**Kick-off: high-vacuum pump for the benchtop mass spectrometer**

The spectrometer group needs its own turbomolecular pump with fan cooling, 1,000 a year. Laboratories run the instrument day and night, and most have no cooling water.

**Performance**
- Nitrogen: at least 550 L/s with a debris screen fitted. The screen must stop M3 screws, nuts and washers.
- Base pressure below 5e-7 mbar with 1 mbar at the outlet.
- Full speed within 6 minutes, in any mounting position.
- It pumps air, nitrogen, helium and solvent traces. Ambient is 10 to 45 °C, bakeout 80 °C.
- Users vent a 20-litre chamber through the pump by hand. Pressure may rise by at most 20 mbar/s.

**Interfaces**
- Chamber: ISO-F 160, 153 mm bore, M10 bolts on a 200 mm circle. A frame rail runs 95 mm from the port's axis, within 25 mm of the port's face, and covers one of the eight bolt places. Cooling air comes from that side.
- Backing line: KF25. Purge gas: M12 x 1.75.
- Existing controller: three-phase, 56 V, 7 A, up to 810 Hz, 400 W, no position feedback. It reads a 30 kohm thermistor. The plug is an eight-pin MIL-DTL-26482, shell 16.
- Fan supply: 24 V, 1 A, on a 5.5 x 2.1 mm plug.

**Room and handling**
- 300 mm wide, 360 mm deep and 320 mm below the port, without mating plugs. Mass at most 20 kg.
- The cooler must come off without opening the vacuum, and take 150 N from a hand leaning on its top front edge.

**Cost:** factory cost of €3,200.

**Shop:** we have CNC turning, milling and grinding, sheet metalwork, welding, a clean room and a balancing stand. Regular suppliers cover castings, forgings, extrusions, plastics, rubber, pressings, springs, heat treatment, plating, coil winding, cable sets and electronics.

# The design

**What the port and the backing line ask**

1. **Capture.** The inlet opening is 150 mm, or 177 cm². Nitrogen arrives at 11.8 L/s per cm², so 2,085 L/s enters. The target of 550 L/s means keeping 26% of it behind a screen. Reaching 5e-7 mbar against 1 mbar needs a compression of two million.

**Speed from an 810 Hz supply**

2. **Two poles, 48,000 rpm.** A two-pole motor on 810 Hz turns just under 48,600 rpm. A 156 mm rotor then has a tip speed of π × 0.156 × 800 = 392 m/s, close to the speed of the molecules. Four poles would halve that at the same diameter.

3. **Induction cage.** It starts without position feedback. A magnet rotor would also run, but its magnets need a sleeve and a temperature limit. The cage is 34 mm across, with sixteen copper bars brazed into electrical steel and a 0.3 mm air gap.

**Two kinds of pumping in one rotor**

4. **Eight bladed rows.** Blade angles fall from 40° at the inlet, for capture, to 16° at the bottom, for compression. Seven stator rows lean the other way. Axial gaps are 0.9 to 1.5 mm.

5. **Four drag discs below them.** At 1 mbar the mean free path is only about 0.07 mm, so open blades stop working. Plain 136 mm discs drag the gas 315° round a channel to the next port. A threaded drum would also serve, but it hangs a thin sleeve from the rotor. The discs are cut from the rotor's own bar.

6. **Rotor in forged 7075.** An even blade in the top row carries ρω²(r₂² − r₁²)/2 = 2,800 × 5,027² × (0.078² − 0.036²)/2 = 169 MPa at its root. Thinning it from 1.2 to 0.8 mm brings the mean to about 140 MPa.

**Holding an overhung rotor**

7. **Both bearings below the rotor.** A bearing above it would need a spider across the inlet and put grease in the high vacuum. Magnetic bearings need no grease, but their sensors and electronics work against the €3,200. The upper bearing is 15 x 32 x 9, the lower 10 x 26 x 8. At 48,000 rpm on a 23.5 mm mean diameter the upper one reaches 1.1 million mm/min, hence ceramic balls.

8. **Soft outside, preloaded inside.** O-rings round both outer rings damp vibration. The upper bearing also floats between two face rings, 0.1 mm from metal stops. The lower one slides, and a spring lifts it with 12 N/mm × 7 mm = 84 N. That is about three times the rotor's estimated weight, so play stays out in any position.

9. **A steel cup round an aluminium spigot.** Bored straight onto a 14 mm steel shaft, a rotor would loosen by 14 × 12e-6 × 100 = 0.017 mm when both warm by 100 K, before speed stretches it. So the rotor has a 24 mm spigot inside a steel hub, where heat and speed tighten it.

**A casing that clamps its own stack**

10. **Load through the stack.** Twenty layers of stators and spacers stand on the base. The envelope's shoulder presses on them and its foot stays 0.6 mm clear, so the six M6 screws clamp the stack however its heights add up. A radial O-ring seals at any height.

11. **Stamped bladed stators.** Milled ones would mean 14,000 slender parts a year. A progressive die lances and tilts the vanes from 0.8 mm stainless sheet, in five angles. The ten drag halves are milled, in only two kinds; each layer is turned 45° from the last.

**Rail, bolts and what falls in**

12. **A flat and open slots.** The flange is cut flat 92 mm from the axis, 3 mm short of the rail. Seven open slots take the bolts sideways. Behind them the neck narrows to 176 mm for 55 mm, which leaves 12 mm from bolt axis to wall. A 22 mm socket fits there; against the 182 mm barrel it would not.

13. **Screen.** Hexagonal cells 4.5 mm across stop M3 nuts, washers and screw heads and leave 75% of the mesh open. The fan grilles use the same punch.

14. **Vent and purge.** The vent plug bleeds air through two 1 mm holes. Purge gas enters the motor room and leaves by a hole past the upper bearing.

**Air instead of water**

15. **Fins and two fans.** Four grooves 22 mm deep in the base give 0.10 m² of fin face. Two 119 mm fans draw 0.42 A together; if one stops, some air remains. One upper corner of the shroud is cut back 30 mm. A square fan frame would stick out there, so the frames are round with two lugs.

16. **A separate cooler.** Shroud, fans and wiring come off with four screws. A 4 mm aluminium bracket carries them, and its two wings turn air down over the fins and guard the fans.

**How the pieces are made at 1,000 a year**

- Rotor: turned, five-axis milled, balanced. Passages open outward for the cutter, and roots are rounded.
- Base, envelope, cover and carrier: turned from 6061, then milled or drilled. Spigots and bearing seats are cut together. Castings would save chips but risk porosity in a vacuum wall.
- Shaft and hub: turned, hardened, ground.
- Shroud: ABS moulding with an even 3 mm wall and 2° draft.
- Bracket: laser cut and bent. Screen and grilles: turret punched; the finer screen will be etched.
- Bought: bearings, fans, feedthrough, thermistor, O-rings, lock nuts, vented screws, connectors.

**Order of assembly**

1. Braze and grind the cage; shrink it and the balance ring on the shaft.
2. Shrink the wound core into the base; lead its wires out through the grommet.
3. Fit shaft and carrier, lay the thermistor leads, solder and close the feedthrough.
4. Fit the bearings and cap; draw hub, shim and rotor home; tighten both lock nuts.
5. Fit the cover with damping rings, spring and thrust ring.
6. Build the stator stack in halves from the bottom; lower the envelope.
7. Fit outlet stub and vent plug; balance through the inlet and the purge port; fit purge plug, screen and snap ring; leak-test.
8. Build the cooler on the bench and hang it on the bracket.

**Check against the brief**

- **550 L/s with screen:** to be tested. A third captured gives about 700 L/s, and the screen costs about a tenth.
- **Debris:** met for nuts and washers, missed for screws. A cell is 5.2 mm corner to corner, so a headless M3 screw would pass, and a headed one longer than 5.5 mm can hang through a cell and touch the rotor 5 mm below. The screen needs etched cells of 2.5 mm, as open as now, in 0.3 mm sheet because the webs shrink to 0.7 × 2.5 / 4.5 = 0.39 mm, and can then no longer share the grilles' punch.
- **5e-7 mbar at 1 mbar:** to be tested. Estimated compression is five million.
- **6 minutes:** to be tested; estimated under five.
- **Any position:** to be tested. The preload exceeds the estimated rotor weight either way up, but with the axis level the overhung rotor leans on O-rings that leave 0.1 mm before a bearing meets metal. How far they sag when warm and set must be worked out first.
- **Day and night running:** not shown. Grease and bearing life at 1.1 million mm/min must be worked out with the bearings' maker, and the buyer asked whether changes at the factory suit such laboratories.
- **Gases, 45 °C ambient and 80 °C bakeout:** to be tested. The rotor loses heat mainly by radiation, which limits steady gas load. Its temperature is still to be calculated, and with it the creep and fatigue of warm 7075 at the drum's 225 MPa. Solvent traces stay open until the buyer names them, since ketones swell the FKM seals.
- **Venting:** 1.57 mm² × 0.2 L/s per mm² × 0.8 × 1,013 / 20 = 13 mbar/s. Met while the plug is in its thread, missed if it is taken right out. Behind the plug, the base's passage must narrow to 1.5 mm: 1.77 × 0.2 × 0.8 × 1,013 / 20 = 14 mbar/s with the plug out.
- **Interfaces:** met, with a 153 mm bore, 200 mm bolt circle, KF25, M12 x 1.75, eight pins in shell 16 and a 5.5 x 2.1 mm jack; seven bolts clear the rail by layout, and the flange ends at 92 mm of 95.
- **Electrical supplies:** 0.42 A of the fans' 1 A, met. Motor current and power on the ramp are to be tested.
- **Room:** 272 wide of 300, 320 deep of 360, 283 high of 320; met.
- **Mass:** 18 kg of 20; met as drawn, before any metal added against a burst.
- **Cooler off under vacuum:** met; its four screws end in the bracket and hold no seal.
- **150 N on the cooler:** to be tested. In the middle, each front screw presses the ABS with 245 N, or 20 MPa. At a corner one ear may take nearly everything, about 41 MPa, which is near yield unless friction helps. The shroud's screw holes need steel bushes 8 mm across, flanged because the 9 mm washers would barely overlap the wall: 490 N / (8 × 3) = 20 MPa.
- **€3,200:** not costed. Ball bearings, stamped stators and two kinds of drag half serve it.

Trade-offs I accept: bearings are changed only at the factory, and the rotor passes two damped whirls on each run-up, provided a calculation shows that their swing stays within the bearings' 0.1 mm of play. Rotor burst is not among them, and not yet sized: the neck is 4 mm thick and seven bolts take the torque. Before release, the whole casing, its screws and the bolts must be sized to hold a rotor bursting at full speed, within the 2 kg left and without taking the room of the inlet sockets and foot screws, and a burst test must show it.

The model below still lacks these four changes. They, the open sums and tests, and a costing that includes them come before release, and venting is measured too.

design.py (build123d, millimetres) builds the pieces and their assembly, and ends with product, the parts list, where each made piece names the folder of its shop programs. Its other words: bodies: what moves as one, the first standing still; joins: how the copies of a body hold; joints: a tree, each at 0 in the pose drawn; loose: taken away before the rest moves; flexible: thin and springy; stops: copies that meet at the end of a range; springs: their two ends; order: each copy with the way it comes from, and how far; show: about six seconds of the product at work; comes_out: pulls right out; part_of: the larger machine; in_place: wound, tied or threaded where it sits; yearly: how many are made in a year; spec: the ratings, loads, sizes and flows of such a product; harnesses: wires and cables with their ends, holds and runs, cut to length; fills: oil, gas, sand, potting or vacuum in a vessel, not drawn. Part 1 of 2:

FILE: design.py
"""Turbomolecular pump, DN 160, with eight bladed and four drag stages and a twin-fan cooler.

By calculation: at 48,000 rpm the blade tips run at 392 m/s, with a mean 140 MPa in the filleted roots and 225 MPa in the drum.
The blades capture a third of the nitrogen that enters, which is 700 L/s; the screen takes a tenth of that.
The run-up takes under five minutes and passes two damped whirls; the next lies above 1,250 Hz.
The controller, which protects the motor's and the fans' supplies, is a separate unit in the instrument.
"""

from math import cos, hypot, radians, sin, tan

from build123d import *


# Casing
COVER_D, COVER_H, BASE_D, HEIGHT = 134, 18, 210, 283
INLET_D, INLET_T, INLET_BORE = 225, 16, 153  # ISO-F 160
SLOTS, SLOT_W, SLOT_CIRCLE, SLOT_BREAK, FLAT = 8, 11, 200, 1, 92  # special flange: open slots at the ISO-F 160 bolt places, one lost to the flat
NECK_D, NECK_H = 176, 55  # its length gives a socket room behind the inlet bolts
BASE_TOP, DECK, STACK_TOP, STACK_D = 120, 129, 275, 168
MOUTH_D, MOUTH_LEAD, FUNNEL_Z = 174, (176, 123.5), (130, 135)  # the seal's land passes clear of the stack, which a funnel centres
BARREL_D, FOOT_TOP, FOOT_GAP = 182, 132, 0.6  # the screws clamp through the stack, however its heights add up
FOOT_CIRCLE, FOOT_SCREWS, COVER_CIRCLE, COVER_SCREWS, COVER_SINK_D, COVER_SINK = 196, 6, 110, 6, 10, 12
FIN_ROOT_D, FIN_GAP, FIN_LEVELS = 166, 4, range(84, 103, 6)
PLENUM_D, PLENUM_Z, EXHAUST_R, EXHAUST_D = 148, 113, 63, 20
FIT, SLIP = 0.03, 0.1  # spigot play, stack play
BEARING_FIT, HUB_FIT, CAGE_FIT, ROTOR_FIT, CORE_FIT = 0.002, 0.015, 0.02, 0.02, 0.1  # interference on the diameter
GROOVE = {1.5: (1.15, 2), 2: (1.5, 2.7), 3: (2.3, 4)}  # O-ring cord: groove depth and width
CLEAR = {3: 3.4, 4: 4.5, 5: 5.5, 6: 6.6}  # clearance holes, by thread
WASHERS, WAVE = {3: (7, 3.2, 0.5), 4: (9, 4.3, 0.8), 5: (10, 5.3, 1), 6: (12, 6.4, 1.6), 10: (20, 10.5, 2)}, 0.5  # outside, bore, thickness; a flattened wave washer
BASE_SEAL_Z, COVER_SEAL_Z, STUB_SEAL_Z = 125.5, 24, 3.5

# Ports: angle round the axis, radius of the seat, height
OUTLET, VENT, PURGE, SOCKET, EARTH = (-34, 96, 48), (45, 103, 44), (135, 103, 44), (90, 102, 44), (115, 104, 44)
KF_D, KF_RIM, KF_TAPER, KF_RECESS, KF_DEEP, KF_TUBE = 40, 3, 15, 26.2, 2.5, 28  # KF25
STUB_L = 25
STUB_M, STUB_PITCH, STUB_THREAD, STUB_BORE, STUB_KEY, STUB_KEY_Z, STUB_LEAD_D = 24, 1.5, 28, 18, 19, 10, 32
STUB_PLAY = 0.25  # only the thread centres the stub
VENT_M, VENT_PITCH, VENT_HEAD, VENT_WAY = 8, 1.25, (22, 10), 5
BLEED_D, BLEED_Z, BLEED_BORE, BLEED_DEEP = 1, -3, 2.5, 18  # lets 20 litres rise by under 15 mbar a second
PURGE_M, PURGE_PITCH, PURGE_HEAD, PURGE_SLOT, PLUG_L, PLUG_LEAD = 12, 1.75, (22, 5), 2, 19, 2.5
PLUG_NECK, PLUG_NECK_L, PLUG_RELIEF = 12, 1.4, 3  # each plug carries its O-ring on a neck, clear of thread and bleed hole
SOCKET_D, SOCKET_MOUTH, SOCKET_W, SOCKET_HOLES = 25.4, 20.7, 31, 24.6  # MIL-DTL-26482, shell 16
SOCKET_SEAT, SOCKET_T, SOCKET_L, SOCKET_SEAL, PIN_CIRCLE, PIN_IN = 44, 4, 18, 23, 12, 6

# Spindle and motor
UPPER, UPPER_Z, LOWER, LOWER_Z = (15, 32, 9), 110, (10, 26, 8), 23  # bearings 6002 and 6000: bore, outside, width
DAMPER_PLAY, DAMPER_ROOM = 0.2, {UPPER: 1.15, LOWER: 1.3}  # the lower rings are squeezed less, so that their bearing slides
DAMPER_INSET = {UPPER: 2, LOWER: 1.5}  # grease fills the gap between each pair of rings, and leads off 0.4 W/K
FACE_RING_D, END_PLAY = 30.2, 0.1  # the upper bearing floats between two face rings, short of its metal stops
CARRIER_D, CARRIER_Z, CARRIER_TOP, LEDGE_D = 104, 106, UPPER_Z + UPPER[2] + END_PLAY, 26
CARRIER_CIRCLE, CARRIER_SCREWS, CAP_D, CAP_T, CAP_CIRCLE, CAP_SCREWS = 90, 4, 56, 4, 46, 3
BREATHER_D, BREATHER = 5, (0, -32)  # the motor room is pumped and vented round the bearing
SHAFT_Z, SHAFT_TOP, SEAT_D, SEAT_LEAD, COLLAR_D = 13, 176, 14, 1, 19
TOP_THREAD, BOTTOM_THREAD, UNDERCUT = (10, 1), (8, 1), 1.5
TOP_KEY, BOTTOM_KEY, KEY_DEEP, KEY_HOLE = 5, 4, 5, 7  # hexagon sockets hold the shaft against its nuts
HUB_D, HUB_NECK, HUB_Z, HUB_FLANGE_Z, HUB_FLOOR, HUB_TOP = 30, 20, UPPER_Z + UPPER[2], 124, 129, 135.5
SPIGOT_D, SHIM_T = 24, 1
TRIM_RING_D, TRIM_RING_T, TRIM_RING_HOLES = 32, 8, 8  # the second balancing plane, in line with the purge port
SPRING_D, SPRING_WIRE, SPRING_L, SPRING_FREE = 25, 2.5, 17, 24  # 84 N, three times the rotor's weight
THRUST_T, THRUST_RELIEF, THRUST_SPIGOT, THRUST_BORE = 2, 21, (19.6, 3), 17.6
SPRING_Z = LOWER_Z - THRUST_T - SPRING_L
CORE_D, CORE_Z, CORE_L, CORE_SLOTS, ROOM_D, CORE_NOTCH = 76, 60, 30, 12, 72, 5  # the notch passes gas, and marks the side of the leads
COIL_IN, COIL_OUT, COIL_END = 37, 60, 12
CAGE_D, AIR_GAP, BARS, BAR_D, BAR_HOLE, BAR_CIRCLE, END_RING_T = 34, 0.3, 16, 3, 3.05, 29, 5
SENSOR_D, SENSOR_R, SENSOR_ANGLE, SENSOR_HOLE, SENSOR_SINK, SENSOR_VENT = 3, 22, 150, 3.2, 4, 2  # the probe reaches in from the carrier's rim
SENSOR_L = CARRIER_D / 2 - SENSOR_R

# Wiring in the base
SOCKET_BORE, BULKHEAD = 22, 3  # a chamber behind the feedthrough holds the leads' slack, walled off from the spindle
GROMMET_BORE, GROMMET_HOLE, GROMMET_BARB, GROMMET_D, GROMMET_LIP = 3.5, 8, 9.2, 11, 1.5  # grips the motor's leads in that wall
MOTOR_LOOP, SENSOR_BIGHT = (2, 68, 44, 8), (-4, 50, 43, 7)  # slack to draw the feedthrough out by 40: x, y, z of the centre, radius
DUCT_D, DUCT_SINK = 6, 10  # from the plenum down into the chamber
FLOOR_R, DUCT_ANGLE, CLAMP_ANGLE, BOND_ANGLE = 63, 94, 115, 170  # duct, lead clamp and earth terminal on the plenum's floor
CLAMP_BORE, CLAMP_T, CLAMP_W, CLAMP_REACH, TERMINAL_T = 3.2, 0.5, 9, 7, 0.8
DUCT_L, CLAMP_EYE_Z = PLENUM_Z - SOCKET[2], CLAMP_BORE / 2 + CLAMP_T

# Drag stages
DISCS, DISC_D, DISC_T, DRAG_PITCH, DRAG_GAP, DRAG_SIDE_GAP = 4, 136, 3, 9, 0.4, 0.6
CHANNEL_R, CHANNEL_W, CHANNEL_DEEP, STAGE_TURN = 64, 20, 3.7, 45
DOWEL_D, DOWEL_L, DOWEL_IN = 3, 55, 8.5  # two pass through each half, and their ends centre the foot spacer
DRAG_TOP, DISC_ROOM = DECK + (DISCS + 1) * DRAG_PITCH, DISC_T / 2 + DRAG_GAP

# Bladed stages, from the bottom up
ROTOR_D, DRUM_D, HOLLOW_D, ROTOR_BORE, HOLLOW_Z = 156, 66, 32, 11, 162
ROTOR_Z, DISC_ROOT_R, SPIGOT_ROOT_R = DECK + DRAG_PITCH - DISC_T / 2, 2.3, 0.8
BLADE_T, BLADE_EDGE, BLADE_GAP = (1.2, 0.8), 0.3, 1  # thickness at root and tip, at the edges; running gap
ROWS = [(4, 16, 28, 54, 1), (4, 16, 28, 54, 1), (4, 16, 28, 54, 1), (5.5, 20, 26, 50, 1.25), (5.5, 24, 28, 50, 1.5),
        (7, 28, 26, 46, 1.5), (9, 34, 20, 42, 1.5), (12, 40, 16, 36, 1.5)]  # height, angle, blades, root radius, fillet
STATORS = {"A": (5, 16, 54), "B": (6, 22, 50), "C": (7, 28, 46), "D": (8, 36, 42), "E": (9, 44, 39)}  # room, angle, root radius
STAGES = "AABBCDE"
STATOR_T, VANES, VANE_TIP, SPOKE, SLIT, RELIEF, VANE_START, BEND_K = 0.8, 48, 77.5, 1.5, 1, 0.25, 11, 0.38
NEST_D, SKIRT = 164, 2  # each spacer's skirt centres on the one below
STATOR_D, STATOR_BORE, SPLIT_GAP = NEST_D - 0.4, DRUM_D + 5, 0.2
TRIM_HOLES, TRIM_CIRCLE, TRIM_DEEP, TRIM_L = 12, 54, 5, 4  # for balancing screws
SHEET = 0.5  # grilles and inlet screen
SCREEN_D, SCREEN_Z, SCREEN_LEDGE = INLET_BORE - 0.4, 277, 150  # below the 4.5 mm recess of ISO-F 160
SNAP_D, SNAP_T, SNAP_GAP, SNAP_LUG, SNAP_EYE = 155, 0.8, 14, 7, 2
SNAP_SEAT, SNAP_GROOVE = 154.6, 1  # the ring springs against the groove's floor
ROW_Z = [DRAG_TOP + BLADE_GAP + sum(ROWS[k][0] + STATORS[STAGES[k]][0] for k in range(i)) for i in range(len(ROWS))]
STATOR_Z = [z + row[0] + BLADE_GAP for z, row in zip(ROW_Z, ROWS[:-1])]
ROTOR_TOP = ROW_Z[-1] + ROWS[-1][0]
SPACER_H = {kind: above - z - STATOR_T for kind, z, above in zip(STAGES, STATOR_Z, STATOR_Z[1:] + [STACK_TOP])}

# Cooler
FRONT_Y, FAN_Z, FAN_X, OPENING_D = -200, 157, (-60, 60), 115
SHROUD_W, SHROUD_H, CORNER_CUT, CORNER_R, EDGE_R, WALL = 256, 138, 30, 8, 6, 3
SHROUD_DEEP, DRAFT, BOSS_D, BOSS_H, PILOT_D = 140, 2, 7, 11.5, 2.8
FAN_D, FAN_BORE, FAN_DISC, FAN_HUB, STRUTS, STRUT_W, FAN_BLADES = 119, 109, 47, 53, 8, 2.5, 5
FAN_T, IMPELLER_D, LUG, LUG_T = 25, 113, 52.4, 5  # two lugs on the 104.8 square of 119 mm fans
MESH_PITCH, MESH_WEB = 5.2, 0.7
GRILLE_W, GRILLE_H, GRILLE_CUT, GRILLE_HOLE = 119.5, 124, 25, 8
BRACKET_T, BRACKET_Y, BRACKET_W, EAR_H, EAR_HOLE_Z, EAR_HOLES, CLINCH_D = 4, -89, 54, 32, 22, (-19, 19), 5.4
WING_X, WING_W, WING_H, WING_CUT = 74, 47, 96, 20  # two wings turn the air down over the base, and keep hands from the fans
WING_Y = BRACKET_Y + BRACKET_W / 2 + 1
NOTCH_W = 30  # in the roof, for a key on the two front inlet bolts
BRACKET_ANGLES, JACK_Y, JACK_Z, JACK_HOLE, JACK_L = (225, 255, 285, 315), -145, 190, 8.2, 13

# Wiring under the shroud's roof, outside the fans' stream
MOUNT_W, MOUNT_H, WIRE_H = 13, 3.5, 5.5  # tie mounts, and the height of the wires on them
LEAD_X, LEAD_Y, PLUG_REACH, PLUG_Y = 38, -163, 30, -143  # each lead passes its fan's upper lug, is tied, and turns inward to its plug
FORK_Y, TRUNK_X, TRUNK_Y = -126, 78, -120
MOUNTS = [*((x + LEAD_X, LEAD_Y, 90) for x in FAN_X), (LEAD_X, FORK_Y, 90), (TRUNK_X, TRUNK_Y, 0)]  # x, y, turn
RIB_W, RIB_H, RIB_PITCH, RIB_DRAFT = 1, 1.2, 7.3, 0.6  # each mount is stuck between two ribs, against the end of a third


def polar(r, angle):
    return r * cos(radians(angle)), r * sin(radians(angle))


def circle_of(d, count, start=0):
    return [polar(d / 2, start + 360 * i / count) for i in range(count)]


def port(angle, radius, z):
    """The seat of a radial port in the base, facing outward."""
    return Plane((*polar(radius, angle), z), x_dir=(0, 0, 1), z_dir=polar(1, angle))


def side_wall(side, y, z):
    """A place on the shroud's drafted left (-1) or right (1) wall, facing outward."""
    x = SHROUD_W / 2 + (y - FRONT_Y) * tan(radians(DRAFT))
    return Plane((side * x, y, z), x_dir=(0, 0, 1), z_dir=polar(1, side * (90 - DRAFT) - 90))


def roof(x, y, turn=0):
    """A place under the shroud's drafted roof, facing down."""
    z = FAN_Z + SHROUD_H / 2 - WALL + (y - FRONT_Y) * tan(radians(DRAFT))
    return Plane(Pos(x, y, z) * Rot(180 + DRAFT, 0, turn))


def plenum(angle):
    """A place on the plenum's floor, its x pointing outward."""
    return Plane((*polar(FLOOR_R, angle), PLENUM_Z), x_dir=polar(1, angle))


FRONT = Plane((0, FRONT_Y, FAN_Z), x_dir=(1, 0, 0), z_dir=(0, -1, 0))
EAR = side_wall(1, BRACKET_Y, 0).offset(-WALL)
JACK = side_wall(1, JACK_Y, JACK_Z)
SENSOR = port(SENSOR_ANGLE, CARRIER_D / 2, (PLENUM_Z + CARRIER_TOP) / 2)
GROMMET = port(SOCKET[0], (ROOM_D + BULKHEAD) / 2, SOCKET[2])
DUCT, CLAMP, BOND = plenum(DUCT_ANGLE), plenum(CLAMP_ANGLE), plenum(BOND_ANGLE)
SHROUD_FIXINGS = [side_wall(side, BRACKET_Y, FOOT_TOP).location * Pos(EAR_HOLE_Z, y) for side in (-1, 1) for y in EAR_HOLES]
SHROUD_HOLES = [(JACK.location, JACK_HOLE)] + [(place, CLEAR[4]) for place in SHROUD_FIXINGS]
LUGS = [(-LUG, -LUG), (LUG, LUG)]
BOSSES = [(x + dx, dy) for x in FAN_X for dx, dy in LUGS]
FOOT_HOLES, COVER_HOLES = circle_of(FOOT_CIRCLE, FOOT_SCREWS), circle_of(COVER_CIRCLE, COVER_SCREWS)
CARRIER_HOLES, CAP_HOLES = circle_of(CARRIER_CIRCLE, CARRIER_SCREWS), circle_of(CAP_CIRCLE, CAP_SCREWS)
BRACKET_HOLES = [polar(FOOT_CIRCLE / 2, a) for a in BRACKET_ANGLES]
BAR_HOLES, BALANCE_HOLES = circle_of(BAR_CIRCLE, BARS), circle_of(TRIM_CIRCLE, TRIM_HOLES)
TRIM_RING_Z = PURGE[2] - TRIM_RING_T / 2
TRIM_RING_FACES = [port(a, TRIM_RING_D / 2, TRIM_RING_T / 2) for a in range(0, 360, 360 // TRIM_RING_HOLES)]
JACKING_HOLES = circle_of(COVER_CIRCLE, 2, 90)  # two of its own screws push the cover off
DOWEL_R = (NEST_D - SLIP - DOWEL_D) / 2
DOWELS = circle_of(2 * DOWEL_R, 4, STAGE_TURN / 2)
DOWEL_HOLES = [polar(DOWEL_R, a + STAGE_TURN / 2) for a in range(0, 180, STAGE_TURN)]
SOCKET_SCREWS = [(i * SOCKET_HOLES / 2, j * SOCKET_HOLES / 2) for i in (-1, 1) for j in (-1, 1)]
PINS = dict(zip("ABCDEFGH", [*circle_of(PIN_CIRCLE, 7), (0, 0)]))

# Channels of a drag stator half, as angles, on its upper and lower face; the stripper stands between two runs
PORT_ANGLE = 90
PLAIN_RUNS = [(0, 180)], [(0, 180)]
PORT_RUNS = [(0, PORT_ANGLE), (PORT_ANGLE + STAGE_TURN, 180)], [(0, PORT_ANGLE - STAGE_TURN), (PORT_ANGLE, 180)]


# Turned sections: (outside, inside), each from the bottom up as (diameter, z), (diameter, z, chamfer) or (diameter, z, -radius)
def groove(d, root, z, width):
    return [(d, z), (root, z), (root, z + width), (d, z + width)]


def disc(d, z, thickness):
    return [(DRUM_D, z, -DISC_ROOT_R), (d, z), (d, z + thickness), (DRUM_D, z + thickness, -DISC_ROOT_R)]


def seal_groove(bore, z, cord, play=FIT):
    deep, wide = GROOVE[cord]
    return groove(bore - play, bore - 2 * deep, z - wide / 2, wide)


def damper_levels(bearing, z):
    return z + DAMPER_INSET[bearing], z + bearing[2] - DAMPER_INSET[bearing]


def damper_grooves(bearing, z):
    deep, wide = DAMPER_ROOM[bearing], GROOVE[1.5][1]
    return [p for at in damper_levels(bearing, z) for p in groove(bearing[1] + DAMPER_PLAY, bearing[1] + 2 * deep, at - wide / 2, wide)]


def ring(outside, inside, height):
    return [(outside, 0), (outside, height)], [(inside, 0), (inside, height)]


def spacer(height):
    d, step, bore = STACK_D - SLIP, NEST_D - SLIP, ROTOR_D + 2 * BLADE_GAP
    return [(d, -SKIRT), (d, height - SKIRT), (step, height - SKIRT), (step, height)], [(NEST_D, -SKIRT), (NEST_D, 0), (bore, 0), (bore, height)]


def plug(thread, pitch, head):
    root, end = thread - 1.6 * pitch, -PLUG_NECK_L - PLUG_RELIEF
    return ([(thread, -PLUG_L, 1), (thread, end), (root, end), (root, -PLUG_NECK_L), (PLUG_NECK, -PLUG_NECK_L), (PLUG_NECK, 0), (head[0], 0), (*head, 0.5)],
            [(0, -PLUG_L), (0, head[1])])


INLET_Z = HEIGHT - INLET_T
ENVELOPE = ([(BASE_D, BASE_TOP + FOOT_GAP, 0.5), (BASE_D, FOOT_TOP), (BARREL_D, FOOT_TOP), (BARREL_D, INLET_Z - NECK_H),
             (NECK_D, INLET_Z - NECK_H), (NECK_D, INLET_Z), (INLET_D, INLET_Z), (INLET_D, HEIGHT, 0.5)],
            [(MOUTH_LEAD[0], BASE_TOP + FOOT_GAP), (MOUTH_D, MOUTH_LEAD[1]), (MOUTH_D, FUNNEL_Z[0]), (STACK_D, FUNNEL_Z[1]),
             (STACK_D, STACK_TOP), (SCREEN_LEDGE, STACK_TOP), (SCREEN_LEDGE, SCREEN_Z), (INLET_BORE, SCREEN_Z),
             *groove(INLET_BORE, SNAP_SEAT, SCREEN_Z + SHEET, SNAP_GROOVE), (INLET_BORE, HEIGHT, 0.3)])
BASE = ([(BASE_D, COVER_H, 0.5), *[p for z in FIN_LEVELS for p in groove(BASE_D, FIN_ROOT_D, z, FIN_GAP)], (BASE_D, BASE_TOP, 0.5),
         (MOUTH_D - SLIP, BASE_TOP), *seal_groove(MOUTH_D, BASE_SEAL_Z, 2, SLIP), (MOUTH_D - SLIP, DECK, 0.5)],
        [(ROOM_D, COVER_H, 1.5), (ROOM_D, CORE_Z), (CORE_D, CORE_Z), (CORE_D, PLENUM_Z, 0.5), (PLENUM_D, PLENUM_Z), (PLENUM_D, DECK)])
COVER_TOP = LOWER_Z + LOWER[2] + 2
COVER = ([(COVER_D, 0, 1), (COVER_D, COVER_H), (ROOM_D - FIT, COVER_H), *seal_groove(ROOM_D, COVER_SEAL_Z, 3), (ROOM_D - FIT, COVER_TOP, 1)],
         [(0, 0), (0, SPRING_Z), (LOWER[1] + DAMPER_PLAY, SPRING_Z), *damper_grooves(LOWER, LOWER_Z), (LOWER[1] + DAMPER_PLAY, COVER_TOP, 0.5)])
FACE_RING_DEEP = GROOVE[1.5][0] - END_PLAY
LEDGE_Z, KEEPER_Z = UPPER_Z - END_PLAY, CORE_Z + CORE_L + 0.3  # the carrier's spigot ends as a keeper ring over the motor core
CARRIER = ([(CORE_D - FIT, KEEPER_Z, 0.5), (CORE_D - FIT, PLENUM_Z), (CARRIER_D, PLENUM_Z), (CARRIER_D, CARRIER_TOP, 0.5)],
           [(ROOM_D, KEEPER_Z), (ROOM_D, CARRIER_Z), (LEDGE_D, CARRIER_Z), (LEDGE_D, LEDGE_Z - FACE_RING_DEEP), (FACE_RING_D, LEDGE_Z - FACE_RING_DEEP),
            (FACE_RING_D, LEDGE_Z), (UPPER[1] + DAMPER_PLAY, LEDGE_Z), *damper_grooves(UPPER, UPPER_Z), (UPPER[1] + DAMPER_PLAY, CARRIER_TOP)])
CAP = [(CAP_D, 0), (CAP_D, CAP_T)], [(FACE_RING_D, 0), (FACE_RING_D, FACE_RING_DEEP), (HUB_NECK + 1, FACE_RING_DEEP), (HUB_NECK + 1, CAP_T)]
HUB = ([(HUB_NECK, HUB_Z), (HUB_NECK, HUB_FLANGE_Z, -SPIGOT_ROOT_R), (HUB_D, HUB_FLANGE_Z), (HUB_D, HUB_TOP)],
       [(SEAT_D, HUB_Z, 0.5), (SEAT_D, HUB_FLOOR), (SPIGOT_D, HUB_FLOOR), (SPIGOT_D, HUB_TOP, 0.3)])
SPIGOT_Z = HUB_FLOOR + SHIM_T
ROTOR = ([(SPIGOT_D + ROTOR_FIT, SPIGOT_Z, 0.3), (SPIGOT_D + ROTOR_FIT, ROTOR_Z, -SPIGOT_ROOT_R),
          *[p for i in range(DISCS) for p in disc(DISC_D, ROTOR_Z + i * DRAG_PITCH, DISC_T)][1:],
          *[p for z, row in zip(ROW_Z, ROWS) for p in disc(2 * row[3], z, row[0])][:-1]],
         [(ROTOR_BORE, SPIGOT_Z, 0.5), (ROTOR_BORE, HOLLOW_Z), (HOLLOW_D, HOLLOW_Z, 2), (HOLLOW_D, ROTOR_TOP, 1)])
LOWER_SEAT, UPPER_SEAT, CAGE_SEAT, HUB_SEAT = LOWER[0] + BEARING_FIT, UPPER[0] + BEARING_FIT, SEAT_D + CAGE_FIT, SEAT_D + HUB_FIT
CAGE_Z, COLLAR_Z = CORE_Z - END_RING_T, CORE_Z + CORE_L + END_RING_T
SHAFT = ([(BOTTOM_THREAD[0], SHAFT_Z, 0.6), *groove(BOTTOM_THREAD[0], 6.5, LOWER_Z, UNDERCUT), (LOWER_SEAT, LOWER_Z + UNDERCUT, 0.3),
          (LOWER_SEAT, LOWER_Z + LOWER[2]), (SEAT_D - 0.5, LOWER_Z + LOWER[2]), (SEAT_D - 0.5, TRIM_RING_Z - SEAT_LEAD), (CAGE_SEAT, TRIM_RING_Z),
          (CAGE_SEAT, COLLAR_Z), (COLLAR_D, COLLAR_Z), (COLLAR_D, UPPER_Z), (UPPER_SEAT, UPPER_Z), (UPPER_SEAT, HUB_Z - SEAT_LEAD),
          (HUB_SEAT, HUB_Z), (HUB_SEAT, HUB_FLOOR - SEAT_LEAD), (TOP_THREAD[0], SPIGOT_Z),
          *groove(TOP_THREAD[0], 8.5, HOLLOW_Z - 1, UNDERCUT), (TOP_THREAD[0], SHAFT_TOP, 0.8)],
         [(0, SHAFT_Z), (0, SHAFT_TOP)])
STUB_D = KF_TUBE - STUB_PLAY
KF_BACK = STUB_L - KF_RIM - (KF_D - STUB_D) / 2 * tan(radians(KF_TAPER))
STUB = ([(STUB_M, -STUB_THREAD, 1), *groove(STUB_M, STUB_M - 2, -3, 3), (STUB_D, 0, 0.3), *seal_groove(KF_TUBE, STUB_SEAL_Z, 2, STUB_PLAY),
         (STUB_D, KF_BACK), (KF_D, STUB_L - KF_RIM), (KF_D, STUB_L)],
        [(STUB_BORE, -STUB_THREAD), (STUB_BORE, STUB_L - KF_DEEP, 3), (KF_RECESS, STUB_L - KF_DEEP), (KF_RECESS, STUB_L)])
SHIM = ring(SPIGOT_D - SLIP, SEAT_D, SHIM_T)
THRUST_RING = ([(THRUST_SPIGOT[0], -THRUST_SPIGOT[1], 0.3), (THRUST_SPIGOT[0], 0), (SPRING_D, 0, 0.3), (SPRING_D, THRUST_T)],
               [(THRUST_BORE, -THRUST_SPIGOT[1]), (THRUST_BORE, THRUST_T - 0.5), (THRUST_RELIEF, THRUST_T - 0.5), (THRUST_RELIEF, THRUST_T)])
END_RING = ring(CAGE_D, SEAT_D, END_RING_T)
TRIM_RING_H = CAGE_Z - TRIM_RING_Z
TRIM_RING = [(TRIM_RING_D, 0), (TRIM_RING_D, TRIM_RING_T), (COLLAR_D, TRIM_RING_T), (COLLAR_D, TRIM_RING_H)], [(SEAT_D, 0), (SEAT_D, TRIM_RING_H)]
FOOT_SPACER = spacer(STATOR_Z[0] - DRAG_TOP - SKIRT)
SPACERS = {kind: spacer(height) for kind, height in SPACER_H.items()}
VENT_PLUG, PURGE_PLUG = plug(VENT_M, VENT_PITCH, VENT_HEAD), plug(PURGE_M, PURGE_PITCH, PURGE_HEAD)
UP, DOWN = (Align.CENTER, Align.CENTER, Align.MIN), (Align.CENTER, Align.CENTER, Align.MAX)


def turned(section):
    """A section revolved about Z."""
    points = section[0] + section[1][::-1]
    with BuildPart() as part:
        with BuildSketch(Plane.XZ) as half:
            Polygon(*[(p[0] / 2, p[1]) for p in points], align=None)
            for d, z, size in (p for p in points if len(p) == 3):
                (chamfer if size > 0 else fillet)(half.vertices().sort_by_distance((d / 2, z, 0))[0], abs(size))
        revolve(axis=Axis.Z)
    return part.part


def holes(face, places, d, depth):
    """Sinks holes into the part being built, from a plane that faces out of it."""
    with Locations(face), Locations(*places):
        Cylinder(d / 2, depth, align=DOWN, mode=Mode.SUBTRACT)


def top(z):
    return Plane.XY.offset(z)


def honeycomb(radius, half_width):
    """The middles of the cells within a circle, column by column."""
    n, step = int(radius / MESH_PITCH) + 1, MESH_PITCH * cos(radians(30))
    columns = range(-int(half_width / step), int(half_width / step) + 1)
    return [[(i * step, y) for j in range(-n, n + 1) if hypot(i * step, y := (j + i % 2 / 2) * MESH_PITCH) <= radius] for i in columns]


GRILLE_CELLS = honeycomb(OPENING_D / 2 + 1.5, (GRILLE_W - MESH_PITCH) / 2)
SCREEN_CELLS = honeycomb(SCREEN_LEDGE / 2 - 2, SCREEN_LEDGE / 2 - 2)


def perforated(outline, columns):
    cell = Wire.make_polygon(circle_of((MESH_PITCH - MESH_WEB) / cos(radians(30)), 6))
    return Face(outline.outer_wire(), outline.inner_wires() + [Pos(*p) * cell for column in columns for p in column])


def make_envelope():
    with BuildPart() as envelope:
        add(turned(ENVELOPE))
        with BuildSketch(top(INLET_Z)):
            with PolarLocations(INLET_D / 2, SLOTS):
                SlotCenterToCenter(INLET_D - SLOT_CIRCLE, SLOT_W)
                RegularPolygon(SLOT_W / 2 + SLOT_BREAK, 4)
            with Locations((0, -FLAT)):
                Rectangle(INLET_D, INLET_D / 2, align=(Align.CENTER, Align.MAX))
        extrude(amount=INLET_T, mode=Mode.SUBTRACT)
        holes(top(FOOT_TOP), FOOT_HOLES, CLEAR[6], FOOT_TOP - BASE_TOP)
        holes(top(FOOT_TOP), BRACKET_HOLES, 5, FOOT_TOP - BASE_TOP)
    return envelope.part


# Holes in the base: face, places, diameter, depth; tapped ones go on with thread, pitch and its depth
MIDDLE = [(0, 0)]
BASE_HOLES = [
    (top(BASE_TOP), FOOT_HOLES, 5, 16.4, 6, 1, 16),
    (top(DECK), DOWELS, DOWEL_D + SLIP, DOWEL_IN),
    (top(PLENUM_Z), CARRIER_HOLES, 4.2, 15, 5, 0.8, 12),
    (top(PLENUM_Z), [polar(EXHAUST_R, OUTLET[0])], EXHAUST_D, PLENUM_Z - OUTLET[2]),
    (top(PLENUM_Z), [polar(EXHAUST_R, VENT[0])], 8, PLENUM_Z - VENT[2] + VENT_WAY),
    (port(*OUTLET), MIDDLE, STUB_M - STUB_PITCH, OUTLET[1] - EXHAUST_R + EXHAUST_D / 2 + 2, STUB_M, STUB_PITCH, STUB_THREAD + 3),
    (port(*VENT).offset(-PLUG_LEAD), MIDDLE, 6.8, VENT[1] - PLUG_LEAD - EXHAUST_R, VENT_M, VENT_PITCH, PLUG_L),
    (port(*PURGE).offset(-PLUG_LEAD), MIDDLE, 10.2, PURGE[1] - ROOM_D / 2, PURGE_M, PURGE_PITCH, PLUG_L + 1),
    (GROMMET.offset(BULKHEAD / 2), MIDDLE, GROMMET_HOLE, BULKHEAD + 2),
    (port(*SOCKET), SOCKET_SCREWS, 2.5, 10, 3, 0.5, 8),
    *[(face, MIDDLE, 3.3, 13, 4, 0.7, 11) for face in (port(*EARTH), BOND, CLAMP)],
    (-top(COVER_H), COVER_HOLES, 4.2, 15, 5, 0.8, 12)]
# Flat seats in the base: port, diameter, depth below the port's seat
BASE_SEATS = [(OUTLET, KF_TUBE, 0), (SOCKET, SOCKET_SEAT, 0), (VENT, VENT_HEAD[0] + 2, 0), (PURGE, PURGE_HEAD[0] + 2, 0),
              *[(where, PLUG_NECK + 2 * GROOVE[2][1], GROOVE[2][0]) for where in (VENT, PURGE)],
              (VENT, VENT_M + 0.5, PLUG_LEAD), (PURGE, PURGE_M + 0.5, PLUG_LEAD), (EARTH, 14, 0),
              (SOCKET, SOCKET_BORE, SOCKET[1] - ROOM_D / 2 - BULKHEAD)]
OUTLET_MOUTH = port(*OUTLET).offset(BASE_D / 2 - OUTLET[1])


def make_base():
    with BuildPart() as base:
        add(turned(BASE))
        for where, d, deep in BASE_SEATS:
            with Locations(port(*where).offset(-deep)):
                Cylinder(d / 2, BASE_D / 2, align=UP, mode=Mode.SUBTRACT)
        with Locations(OUTLET_MOUTH):  # leads the stub's O-ring in
            Cone(0, STUB_LEAD_D / 2, STUB_LEAD_D / 2, align=DOWN, mode=Mode.SUBTRACT)
        with Locations(DUCT):
            CounterSinkHole(DUCT_D / 2, DUCT_SINK / 2, DUCT_L, 90)
        for face, places, d, depth, *thread in BASE_HOLES:
            holes(face, places, d, depth)
            if thread:
                holes(face, places, thread[0], thread[2])
    return base.part


def make_bottom_cover():
    with BuildPart() as cover:
        add(turned(COVER))
        with Locations(-top(0)), Locations(*COVER_HOLES):
            CounterBoreHole(CLEAR[5] / 2, COVER_SINK_D / 2, COVER_SINK)
        with Locations(-top(0)), Locations(*JACKING_HOLES):
            CounterBoreHole(5 / 2, COVER_SINK_D / 2, COVER_SINK)
    return cover.part


def make_bearing_carrier():
    with BuildPart() as carrier:
        add(turned(CARRIER))
        holes(top(CARRIER_TOP), CARRIER_HOLES, CLEAR[5], CARRIER_TOP - PLENUM_Z)
        holes(top(CARRIER_TOP), CAP_HOLES, 3, CARRIER_TOP - CARRIER_Z)
        with Locations(SENSOR):
            CounterSinkHole(SENSOR_HOLE / 2, SENSOR_SINK / 2, SENSOR_L, 90)
        holes(top(CARRIER_TOP), [polar(SENSOR_R, SENSOR_ANGLE)], SENSOR_VENT, CARRIER_TOP - CARRIER_Z)
        holes(top(CARRIER_TOP), [BREATHER], BREATHER_D, CARRIER_TOP - CARRIER_Z)
    return carrier.part


def make_bearing_cap():
    with BuildPart() as cap:
        add(turned(CAP))
        holes(top(CAP_T), CAP_HOLES, CLEAR[3], CAP_T)
    return cap.part


def rotor_blade(z, height, angle, root, radius):
    """One blade along +X, thinning outward from its root fillets; its upper edge leads when the rotor turns anticlockwise."""
    run = (height / 2 - BLADE_EDGE) / tan(radians(angle))
    ends = list(zip((root - 3, ROTOR_D / 2 + 1), BLADE_T))
    corners = [(x, way, thickness / 2) for way in (-1, 1) for x, thickness in ends[::-way]]
    with BuildPart() as blade:
        with BuildSketch(Plane((0, 0, 0), x_dir=(1, 0, 0), z_dir=(0, *polar(1, angle)))):
            Polygon(*[(x, way * half) for x, way, half in corners], align=None)
        extrude(amount=root, both=True)
        Cylinder(root - SLIP / 2, root, rotation=(0, 0, 90))
        Box(ROTOR_D, 2 * run + 6, root, align=(Align.MIN, Align.CENTER, Align.CENTER), mode=Mode.INTERSECT)
        fillet(blade.edges().filter_by(GeomType.ELLIPSE), radius)
        with BuildSketch(top(-height / 2)):
            Polygon(*[(x, way * (run + half / sin(radians(angle)))) for x, way, half in corners], align=None)
            Circle(ROTOR_D / 2, mode=Mode.INTERSECT)
        extrude(amount=height, mode=Mode.INTERSECT)
    return Pos(0, 0, z + height / 2) * blade.part


def make_rotor():
    blades = [place * blade for z, (height, angle, count, root, radius) in zip(ROW_Z, ROWS)
              for blade in [rotor_blade(z, height, angle, root, radius)] for place in PolarLocations(0, count)]
    with BuildPart() as rotor:
        add(turned(ROTOR))
        holes(top(ROTOR_TOP), BALANCE_HOLES, 2.5, TRIM_DEEP + 2)
        holes(top(ROTOR_TOP), BALANCE_HOLES, 3, TRIM_DEEP)
        add(blades, clean=False)
    return rotor.part


def make_shaft():
    with BuildPart() as shaft:
        add(turned(SHAFT))
        for end, key in ((top(SHAFT_TOP), TOP_KEY), (-top(SHAFT_Z), BOTTOM_KEY)):
            holes(end, MIDDLE, key - SLIP, KEY_HOLE)
            with BuildSketch(end):
                RegularPolygon(key / 2, 6, major_radius=False)
            extrude(amount=-KEY_DEEP, mode=Mode.SUBTRACT)
    return shaft.part


def make_rotor_hub():
    """A steel cup round the rotor's spigot, which heat and speed swell into it. Its bores are ground to match shaft and rotor."""
    return turned(HUB)


def make_rotor_shim():
    """Ground to thickness, so that the blade rows run midway between the stators."""
    return turned(SHIM)


def make_balance_ring():
    with BuildPart() as trim:
        add(turned(TRIM_RING))
        for face in TRIM_RING_FACES:
            holes(face, MIDDLE, 2.5, TRIM_DEEP + 2)
            holes(face, MIDDLE, 3, TRIM_DEEP)
    return trim.part


def make_thrust_ring():
    """Centred in the spring, it passes clear of the damping rings, and stays within the cover's bore when the spring is free."""
    return turned(THRUST_RING)


def make_preload_spring():
    return turned(ring(SPRING_D, SPRING_D - 2 * SPRING_WIRE, SPRING_L))


def make_foot_spacer():
    return turned(FOOT_SPACER)


def make_spacer(kind):
    return turned(SPACERS[kind])


def vane_chord(r):
    """The width of sheet between two spokes, at r along a vane's hinge."""
    return r * tan(radians(360 / VANES)) - SPOKE


VANE_ANGLES = [VANE_START + i * 360 / VANES for i in range(VANES // 2 - 1)]


def make_stator_half(kind):
    _, angle, root = STATORS[kind]
    hinge, bend = Axis((0, 0, 2 * STATOR_T), (-1, 0, 0)), radians(angle) * STATOR_T * (1 + BEND_K)
    with BuildPart() as vane:
        with BuildSketch(Plane.XZ), Locations((root, 0)):
            Rectangle(VANE_TIP - root, STATOR_T, align=Align.MIN)
        revolve(axis=hinge, revolution_arc=angle)
        with BuildSketch(mode=Mode.PRIVATE) as leaf:
            Polygon((root, 0), (root, bend - vane_chord(root)), (VANE_TIP, bend - vane_chord(VANE_TIP)), (VANE_TIP, 0), align=None)
        extrude(leaf.sketch.rotate(hinge, angle), STATOR_T)
    with BuildSketch() as window:
        Polygon((root, 0), (root, -vane_chord(root)), (VANE_TIP, -vane_chord(VANE_TIP)), (VANE_TIP, 0), align=None)
        for r, side in ((root, Align.MAX), (VANE_TIP, Align.MIN)):
            with Locations((r, RELIEF)):
                Rectangle(SLIT, vane_chord(r) + RELIEF, align=(side, Align.MAX))
    places = [Rot(0, 0, a) for a in VANE_ANGLES]
    with BuildPart() as half:
        with BuildSketch():
            Circle(STATOR_D / 2)
            Circle(STATOR_BORE / 2, mode=Mode.SUBTRACT)
            split(bisect_by=Plane.ZX.offset(SPLIT_GAP / 2))
            with Locations(*places):
                add(window.sketch, mode=Mode.SUBTRACT)
        extrude(amount=STATOR_T)
        with Locations(*places):
            add(vane.part)
    return half.part


def make_drag_half(runs):
    """Each face holds half a disc's room and half its channel; the port joins the two channels."""
    with BuildPart() as half:
        add(turned(ring(STACK_D - SLIP, STATOR_BORE, DRAG_PITCH)))
        for z, way, arcs in ((DRAG_PITCH, -1, runs[0]), (0, 1, runs[1])):
            with BuildSketch(top(z)):
                Circle(DISC_D / 2 + DRAG_SIDE_GAP)
            extrude(amount=way * DISC_ROOM, mode=Mode.SUBTRACT)
            with BuildSketch(top(z)):
                for start, end in arcs:
                    SlotArc(Edge.make_circle(CHANNEL_R, start_angle=start, end_angle=end), CHANNEL_W)
            extrude(amount=CHANNEL_DEEP, dir=(0, 0, way), mode=Mode.SUBTRACT)
        if runs is PORT_RUNS:
            holes(top(DRAG_PITCH), [polar(CHANNEL_R, PORT_ANGLE)], CHANNEL_W - 1, DRAG_PITCH)
        holes(top(DRAG_PITCH), DOWEL_HOLES, DOWEL_D + 0.2, DRAG_PITCH)
        split(bisect_by=Plane.ZX)
    return half.part


def make_outlet_stub():
    """Tightened against its shoulder with a hexagon key in the bore."""
    with BuildPart() as stub:
        add(turned(STUB))
        with BuildSketch(top(STUB_KEY_Z)):
            RegularPolygon(STUB_KEY / 2, 6, major_radius=False)
        extrude(amount=STUB_L, mode=Mode.SUBTRACT)
    return stub.part


def make_vent_plug():
    """Knurled; backed out two turns, it bleeds air through its drilled shank."""
    with BuildPart() as vent:
        add(turned(VENT_PLUG))
        holes(-top(-PLUG_L), MIDDLE, BLEED_BORE, BLEED_DEEP)
        holes(Plane.YZ.offset(VENT_M), [(0, BLEED_Z)], BLEED_D, 2 * VENT_M)
    return vent.part


def make_purge_plug():
    with BuildPart() as purge:
        add(turned(PURGE_PLUG))
        with Locations(top(PURGE_HEAD[1])):
            Box(PURGE_HEAD[0], PURGE_SLOT, PURGE_SLOT, align=DOWN, mode=Mode.SUBTRACT)
    return purge.part


def motor_slots():
    with BuildSketch() as slots:
        with PolarLocations(COIL_IN / 2 + 0.5, CORE_SLOTS):
            Polygon((0, -3), (8, -5), (8, 5), (0, 3), align=None)
        fillet(slots.vertices(), 1.5)
    return slots.sketch


def make_motor_core(stock=0):
    slots = motor_slots()
    with BuildPart() as core:
        with BuildSketch():
            Circle((CORE_D + CORE_FIT) / 2 + stock)
            Circle(CAGE_D / 2 + AIR_GAP, mode=Mode.SUBTRACT)
            add(slots, mode=Mode.SUBTRACT)
            with PolarLocations(COIL_IN / 2, CORE_SLOTS):
                Rectangle(4, 2, mode=Mode.SUBTRACT)
            with Locations((0, CORE_D / 2)):
                Circle(CORE_NOTCH, mode=Mode.SUBTRACT)
        extrude(amount=CORE_L)
    return core.part


def make_winding():
    with BuildPart() as winding:
        extrude(motor_slots(), CORE_L)
        with BuildSketch(Plane.XZ), Locations(*[((COIL_IN + COIL_OUT) / 4, z) for z in (-COIL_END / 2, CORE_L + COIL_END / 2)]):
            Rectangle((COIL_OUT - COIL_IN) / 2, COIL_END)
        revolve(axis=Axis.Z)
        ends = winding.edges().group_by(Axis.Z)
        fillet(ends[0] + ends[-1], 4)
    return winding.part


def make_cage_core():
    with BuildPart() as core:
        add(turned(ring(CAGE_D, SEAT_D, CORE_L)))
        holes(top(CORE_L), BAR_HOLES, BAR_HOLE, CORE_L)
    return core.part


def make_cage_bar():
    return turned(ring(BAR_D, 0, CORE_L + 2 * END_RING_T))


def make_end_ring():
    with BuildPart() as end:
        add(turned(END_RING))
        holes(top(END_RING_T), BAR_HOLES, BAR_HOLE, END_RING_T)
    return end.part


def make_inlet_screen():
    with BuildSketch() as outline:
        Circle(SCREEN_D / 2)
    with BuildPart() as screen:
        extrude(perforated(outline.face(), SCREEN_CELLS), SHEET, dir=(0, 0, 1), clean=False)
    return screen.part


def snap_ring_outline():
    lugs = [(SNAP_D / 2 - SNAP_LUG / 2 - 1.5, side * (SNAP_GAP + SNAP_LUG) / 2) for side in (-1, 1)]
    with BuildSketch() as outline:
        Circle(SNAP_D / 2)
        Circle(SCREEN_LEDGE / 2, mode=Mode.SUBTRACT)
        Rectangle(SNAP_D, SNAP_GAP, align=(Align.MIN, Align.CENTER), mode=Mode.SUBTRACT)
        with Locations(*lugs):
            Rectangle(SNAP_LUG, SNAP_LUG)
        fillet(outline.vertices(), 0.8)
        with Locations(*lugs):
            Circle(SNAP_EYE / 2, mode=Mode.SUBTRACT)
    return outline.face()


def make_snap_ring():
    """Closed with circlip pliers, it lets the screen out through the inlet."""
    with BuildPart() as snap:
        extrude(snap_ring_outline(), SNAP_T, dir=(0, 0, 1))
    return snap.part


def grille_outline():
    with BuildSketch() as outline:
        Rectangle(GRILLE_W, GRILLE_H)
        chamfer([v for v in outline.vertices() if v.X * v.Y < 0], GRILLE_CUT)
        with Locations(*LUGS):
            Circle(GRILLE_HOLE / 2, mode=Mode.SUBTRACT)
    return outline.face()


def make_grille():
    with BuildPart() as grille:
        extrude(perforated(grille_outline(), GRILLE_CELLS), SHEET, dir=(0, 0, 1), clean=False)
    return grille.part


def shroud_body(inset):
    """The shroud's solid form, its front on z = 0 and its open back below."""
    with BuildPart() as body:
        with BuildSketch(top(-SHROUD_DEEP)) as back:
            Rectangle(SHROUD_W, SHROUD_H)
            chamfer([v for v in back.vertices() if v.X < 0 < v.Y], CORNER_CUT)
            fillet(back.vertices(), CORNER_R)
            offset(amount=SHROUD_DEEP * tan(radians(DRAFT)) - inset)
        extrude(amount=SHROUD_DEEP - inset, taper=DRAFT)
        fillet(body.edges().group_by(Axis.Z)[-1], EDGE_R - inset)
    return body.part


def make_shroud(drilled=True):
    with BuildPart() as shroud:
        add(shroud_body(0))
        add(shroud_body(WALL), mode=Mode.SUBTRACT)
        holes(top(0), [(x, 0) for x in FAN_X], OPENING_D, WALL)
        with Locations(Plane((0, 0, FRONT_Y), z_dir=(0, 1, 0))):  # roof and floor follow the pump
            Cylinder(NECK_D / 2 + 1, SHROUD_H, align=UP, mode=Mode.SUBTRACT)
            Cylinder(BASE_D / 2 + 3, SHROUD_H, align=DOWN, mode=Mode.SUBTRACT)
        with BuildSketch(Plane(FRONT.location.inverse() * Pos(0, 0, FAN_Z))) as notches:
            with Locations(*[polar(SLOT_CIRCLE / 2, a) for a in (225, 315)]):
                Trapezoid(NOTCH_W + 1, NOTCH_W, 90 - DRAFT, rotation=180)
            fillet(notches.vertices().group_by(Axis.Y)[0], NOTCH_W / 3)
        extrude(amount=SHROUD_H, mode=Mode.SUBTRACT)
        with Locations(top(-WALL - BOSS_H)), Locations(*BOSSES):
            Cone(BOSS_D / 2, BOSS_D / 2 + 0.15, BOSS_H, align=UP)
            Cone(PILOT_D / 2, PILOT_D / 2 - 0.1, BOSS_H + 0.5, align=UP, mode=Mode.SUBTRACT)
        roots = shroud.edges().filter_by_position(Axis.Z, -WALL - 0.01, -WALL + 0.01)
        fillet([e for e in roots if e.is_closed and e.radius < BOSS_D], 0.3)
        for x, y, _ in MOUNTS:
            with BuildSketch(Plane(FRONT.location.inverse() * roof(x, y).offset(RIB_H).location)):
                for across, start in ((-RIB_PITCH, -MOUNT_W / 2), (0, MOUNT_W / 2 + SLIP), (RIB_PITCH, -MOUNT_W / 2)):
                    length = y - FRONT_Y - WALL + 0.5 - start
                    with Locations((across, start + length / 2)):
                        Trapezoid(RIB_W + 2 * length * tan(radians(RIB_DRAFT)), length, 90 - RIB_DRAFT, rotation=180)
            extrude(amount=-RIB_H - 0.5)
        for place, d in SHROUD_HOLES if drilled else []:
            with Locations(FRONT.location.inverse() * place):
                Hole(d / 2, 2 * WALL)
    return shroud.part


def bracket_plate():
    """The flat middle of the bracket, between its bends."""
    ends = [EAR.from_local_coords((0, y, -2 * BRACKET_T)) for y in (BRACKET_W / 2, -BRACKET_W / 2)]
    with BuildSketch() as plate:
        Polygon(*[(p.X, p.Y) for p in ends], *[(-p.X, p.Y) for p in ends[::-1]], align=None)
        Circle(BARREL_D / 2 + 0.5, mode=Mode.SUBTRACT)
        with PolarLocations(BARREL_D / 2, FOOT_SCREWS):
            SlotCenterToCenter(FOOT_CIRCLE - BARREL_D, 15, mode=Mode.SUBTRACT)
        fillet([v for v in plate.vertices() if abs(v.X) < BASE_D / 2], 2)
        with Locations(*BRACKET_HOLES):
            Circle(CLEAR[5] / 2, mode=Mode.SUBTRACT)
        with Locations((WING_X, WING_Y), (-WING_X - WING_W, WING_Y)):
            Rectangle(WING_W, BRACKET_T, align=(Align.MIN, Align.MAX))
    return plate.sketch


def wing_outline(start, end):
    with BuildSketch() as wing:
        with Locations((WING_X, start)):
            Rectangle(WING_W, end - start, align=Align.MIN)
        chamfer(wing.vertices().group_by(Axis.Y)[-1].sort_by(Axis.X)[-1], WING_CUT)
        fillet(wing.vertices().sort_by(Axis.Y)[2:], 3)
    return wing.sketch

def make_bracket():
    bend = Axis(EAR.from_local_coords((2 * BRACKET_T, 0, -2 * BRACKET_T)), EAR.y_dir)
    with BuildPart() as ear:
        with BuildSketch(EAR.offset(-2 * BRACKET_T)):
            Rectangle(BRACKET_T, BRACKET_W, align=(Align.MIN, Align.CENTER))
        revolve(axis=bend, revolution_arc=90)
        with BuildSketch(EAR) as leg:
            with Locations((EAR_H, 0)):
                Rectangle(EAR_H - 2 * BRACKET_T, BRACKET_W, align=(Align.MAX, Align.CENTER))
            fillet(leg.vertices().group_by(Axis.X)[-1], 3)
            with Locations(*[(EAR_HOLE_Z, y) for y in EAR_HOLES]):
                Circle(CLINCH_D / 2, mode=Mode.SUBTRACT)
        extrude(amount=-BRACKET_T)
    leaf = Plane.XZ.offset(-WING_Y - BRACKET_T) * wing_outline(2 * BRACKET_T, WING_H)
    with BuildPart() as wing:
        with BuildSketch(Plane.XZ.offset(-WING_Y)), Locations((WING_X, 0)):
            Rectangle(WING_W, BRACKET_T, align=Align.MIN)
        revolve(axis=Axis((0, WING_Y, 2 * BRACKET_T), (1, 0, 0)), revolution_arc=90)
        extrude(leaf, BRACKET_T, dir=(0, 1, 0))
    with BuildPart() as bracket:
        extrude(bracket_plate(), BRACKET_T, dir=(0, 0, 1))
        for flange in (ear.part, wing.part):
            add(flange)
            mirror(flange, Plane.YZ)
    return bracket.part


def make_inlet_film():
    """Self-adhesive; peeled off before the pump is mounted."""
    with BuildPart() as film:
        Cylinder((SLOT_CIRCLE - SLOT_W) / 2, SHEET, align=UP)
        split(bisect_by=Plane.ZX.offset(-FLAT))
    return film.part


# Bought parts
O_RINGS = {"Upper damping ring": (UPPER[1], 1.5), "Lower damping ring": (LOWER[1], 1.5), "Face damping ring": (27, 1.5),
           "Envelope seal": (168, 2), "Cover seal": (67, 3), "Outlet seal": (25, 2), "Vent seal": (PLUG_NECK, 2), "Purge seal": (PLUG_NECK, 2),
           "Feedthrough seal": (SOCKET_SEAL, 2)}  # bore, cord


def make_fan_frame():
    with BuildPart() as frame:
        Cylinder(FAN_D / 2, FAN_T, align=DOWN)
        with BuildSketch(top(SHEET - BOSS_H)):
            SlotCenterPoint((0, 0), LUGS[1], 12)
            with Locations(*LUGS):
                Circle(4.3 / 2, mode=Mode.SUBTRACT)
        extrude(amount=-LUG_T)
        Hole(FAN_BORE / 2)
        holes(top(-3), MIDDLE, IMPELLER_D + 2, FAN_T)
        Cylinder(FAN_DISC / 2, 3, align=DOWN)
        with PolarLocations(0, STRUTS // 2, angular_range=180):
            Box(FAN_BORE + 2, STRUT_W, 3, align=DOWN)
        Cylinder(10, FAN_T - 4, align=DOWN)
    return frame.part


def make_fan_impeller():
    with BuildSketch() as section:
        with BuildLine():
            front = ThreePointArc(polar(FAN_HUB / 2 - 1, 0), polar(40, 3), polar(IMPELLER_D / 2, 14))
            back = ThreePointArc(polar(FAN_HUB / 2 - 1, 12), polar(40, 12), polar(IMPELLER_D / 2, 20))
            Line(front @ 0, back @ 0)
            Line(front @ 1, back @ 1)
        make_face()
    with BuildPart() as impeller:
        Cylinder(FAN_HUB / 2, FAN_T - 5, align=UP)
        with Locations(top(1)), PolarLocations(0, FAN_BLADES):
            add(Solid.extrude_linear_with_rotation(section.face(), (0, 0, 0), (0, 0, FAN_T - 7), 68))
        holes(top(FAN_T - 5), MIDDLE, 20.1, FAN_T - 8)
    return impeller.part


def make_feedthrough():
    """A keyed bayonet socket, with solder cups on the vacuum side."""
    with BuildPart() as socket:
        with BuildSketch():
            RectangleRounded(SOCKET_W, SOCKET_W, 3)
        extrude(amount=SOCKET_T)
        Cylinder(SOCKET_D / 2, SOCKET_L, align=UP)
        with BuildSketch(top(SOCKET_L)):
            Circle(SOCKET_MOUTH / 2)
            with Locations((SOCKET_MOUTH / 2, 0)):
                Rectangle(2, 3)
        extrude(amount=-12, mode=Mode.SUBTRACT)
        with Locations(*[port(a, SOCKET_D / 2, SOCKET_L - 3) for a in (0, 120, 240)]):
            Cylinder(1, 2.5)
        holes(top(SOCKET_T), SOCKET_SCREWS, CLEAR[3], SOCKET_T)
        add(turned(ring(SOCKET_SEAL + 2 * GROOVE[2][1], SOCKET_SEAL, GROOVE[2][0])), mode=Mode.SUBTRACT)
        with Locations(top(-PIN_IN)), Locations(*PINS.values()):
            Cylinder(0.8, PIN_IN + 14, align=UP)
    return socket.part


def make_screw(d, length, head_d, head_h, key, crown=0.4):
    """With a hexagon socket, or a cross recess if it has no key size."""
    with BuildPart() as screw:
        Cylinder(head_d / 2, head_h, align=UP)
        fillet(screw.edges().sort_by(Axis.Z)[-1], crown)
        Cylinder(d / 2, length, align=DOWN)
        with BuildSketch(top(head_h)):
            if key:
                RegularPolygon(key / 2, 6, major_radius=False)
            else:
                with PolarLocations(0, 2, angular_range=180):
                    Rectangle(d, d / 4)
        extrude(amount=-0.55 * head_h, mode=Mode.SUBTRACT)
    return screw.part


def make_set_screw():
    """Vented, so that its blind hole traps no air."""
    with BuildPart() as screw:
        Cylinder(1.5, TRIM_L, align=DOWN)
        Hole(0.4)
        with BuildSketch():
            RegularPolygon(0.75, 6, major_radius=False)
        extrude(amount=-1.5, mode=Mode.SUBTRACT)
    return screw.part


def make_vented_screw(solid):
    with BuildPart() as screw:
        add(solid)
        Hole(0.6)
    return screw.part


def make_washer(d, thickness=None):
    return turned(ring(*WASHERS[d][:2], thickness or WASHERS[d][2]))


def make_vented_washer(d):
    with BuildPart() as washer:
        add(make_washer(d))
        Box(WASHERS[d][0], 1, 0.5, align=UP, mode=Mode.SUBTRACT)
    return washer.part


def make_nut(d, flats, height):
    with BuildPart() as nut:
        add(turned(([(flats * 1.2, 0, flats / 10), (flats * 1.2, height, flats / 10)], [(d, 0), (d, height)])))
        with BuildSketch():
            RegularPolygon(flats / 2, 6, major_radius=False)
        extrude(amount=height, mode=Mode.INTERSECT)
    return nut.part


def make_bearing(bore, outside, width):
    """The inner ring with its raceway, and the outer ring in one with the ball set"""
    d = bore + 0.32 * (outside - bore)
    race = [(d, 0), (d, width / 2 - 1.5), (d - 2, width / 2), (d, width / 2 + 1.5), (d, width)]
    return (turned((race, [(bore, 0, 0.3), (bore, width, 0.3)])),
            turned(([(outside, 0, 0.3), (outside, width, 0.3)], [(d + SLIP, z) for d, z in race])))


def make_clinch_nut():
    return turned(([(CLINCH_D, -0.9), (CLINCH_D, 0), (7.9, 0), (7.9, 2)], [(4, -0.9), (4, 2)]))


def make_power_socket():
    return turned(([(6.5, -JACK_L), (6.5, -8), (8, -8), (8, 0), (10, 0), (10, 2)], [(0, -JACK_L), (0, 1), (2.1, 1), (2.1, -9), (5.7, -9), (5.7, 2)]))
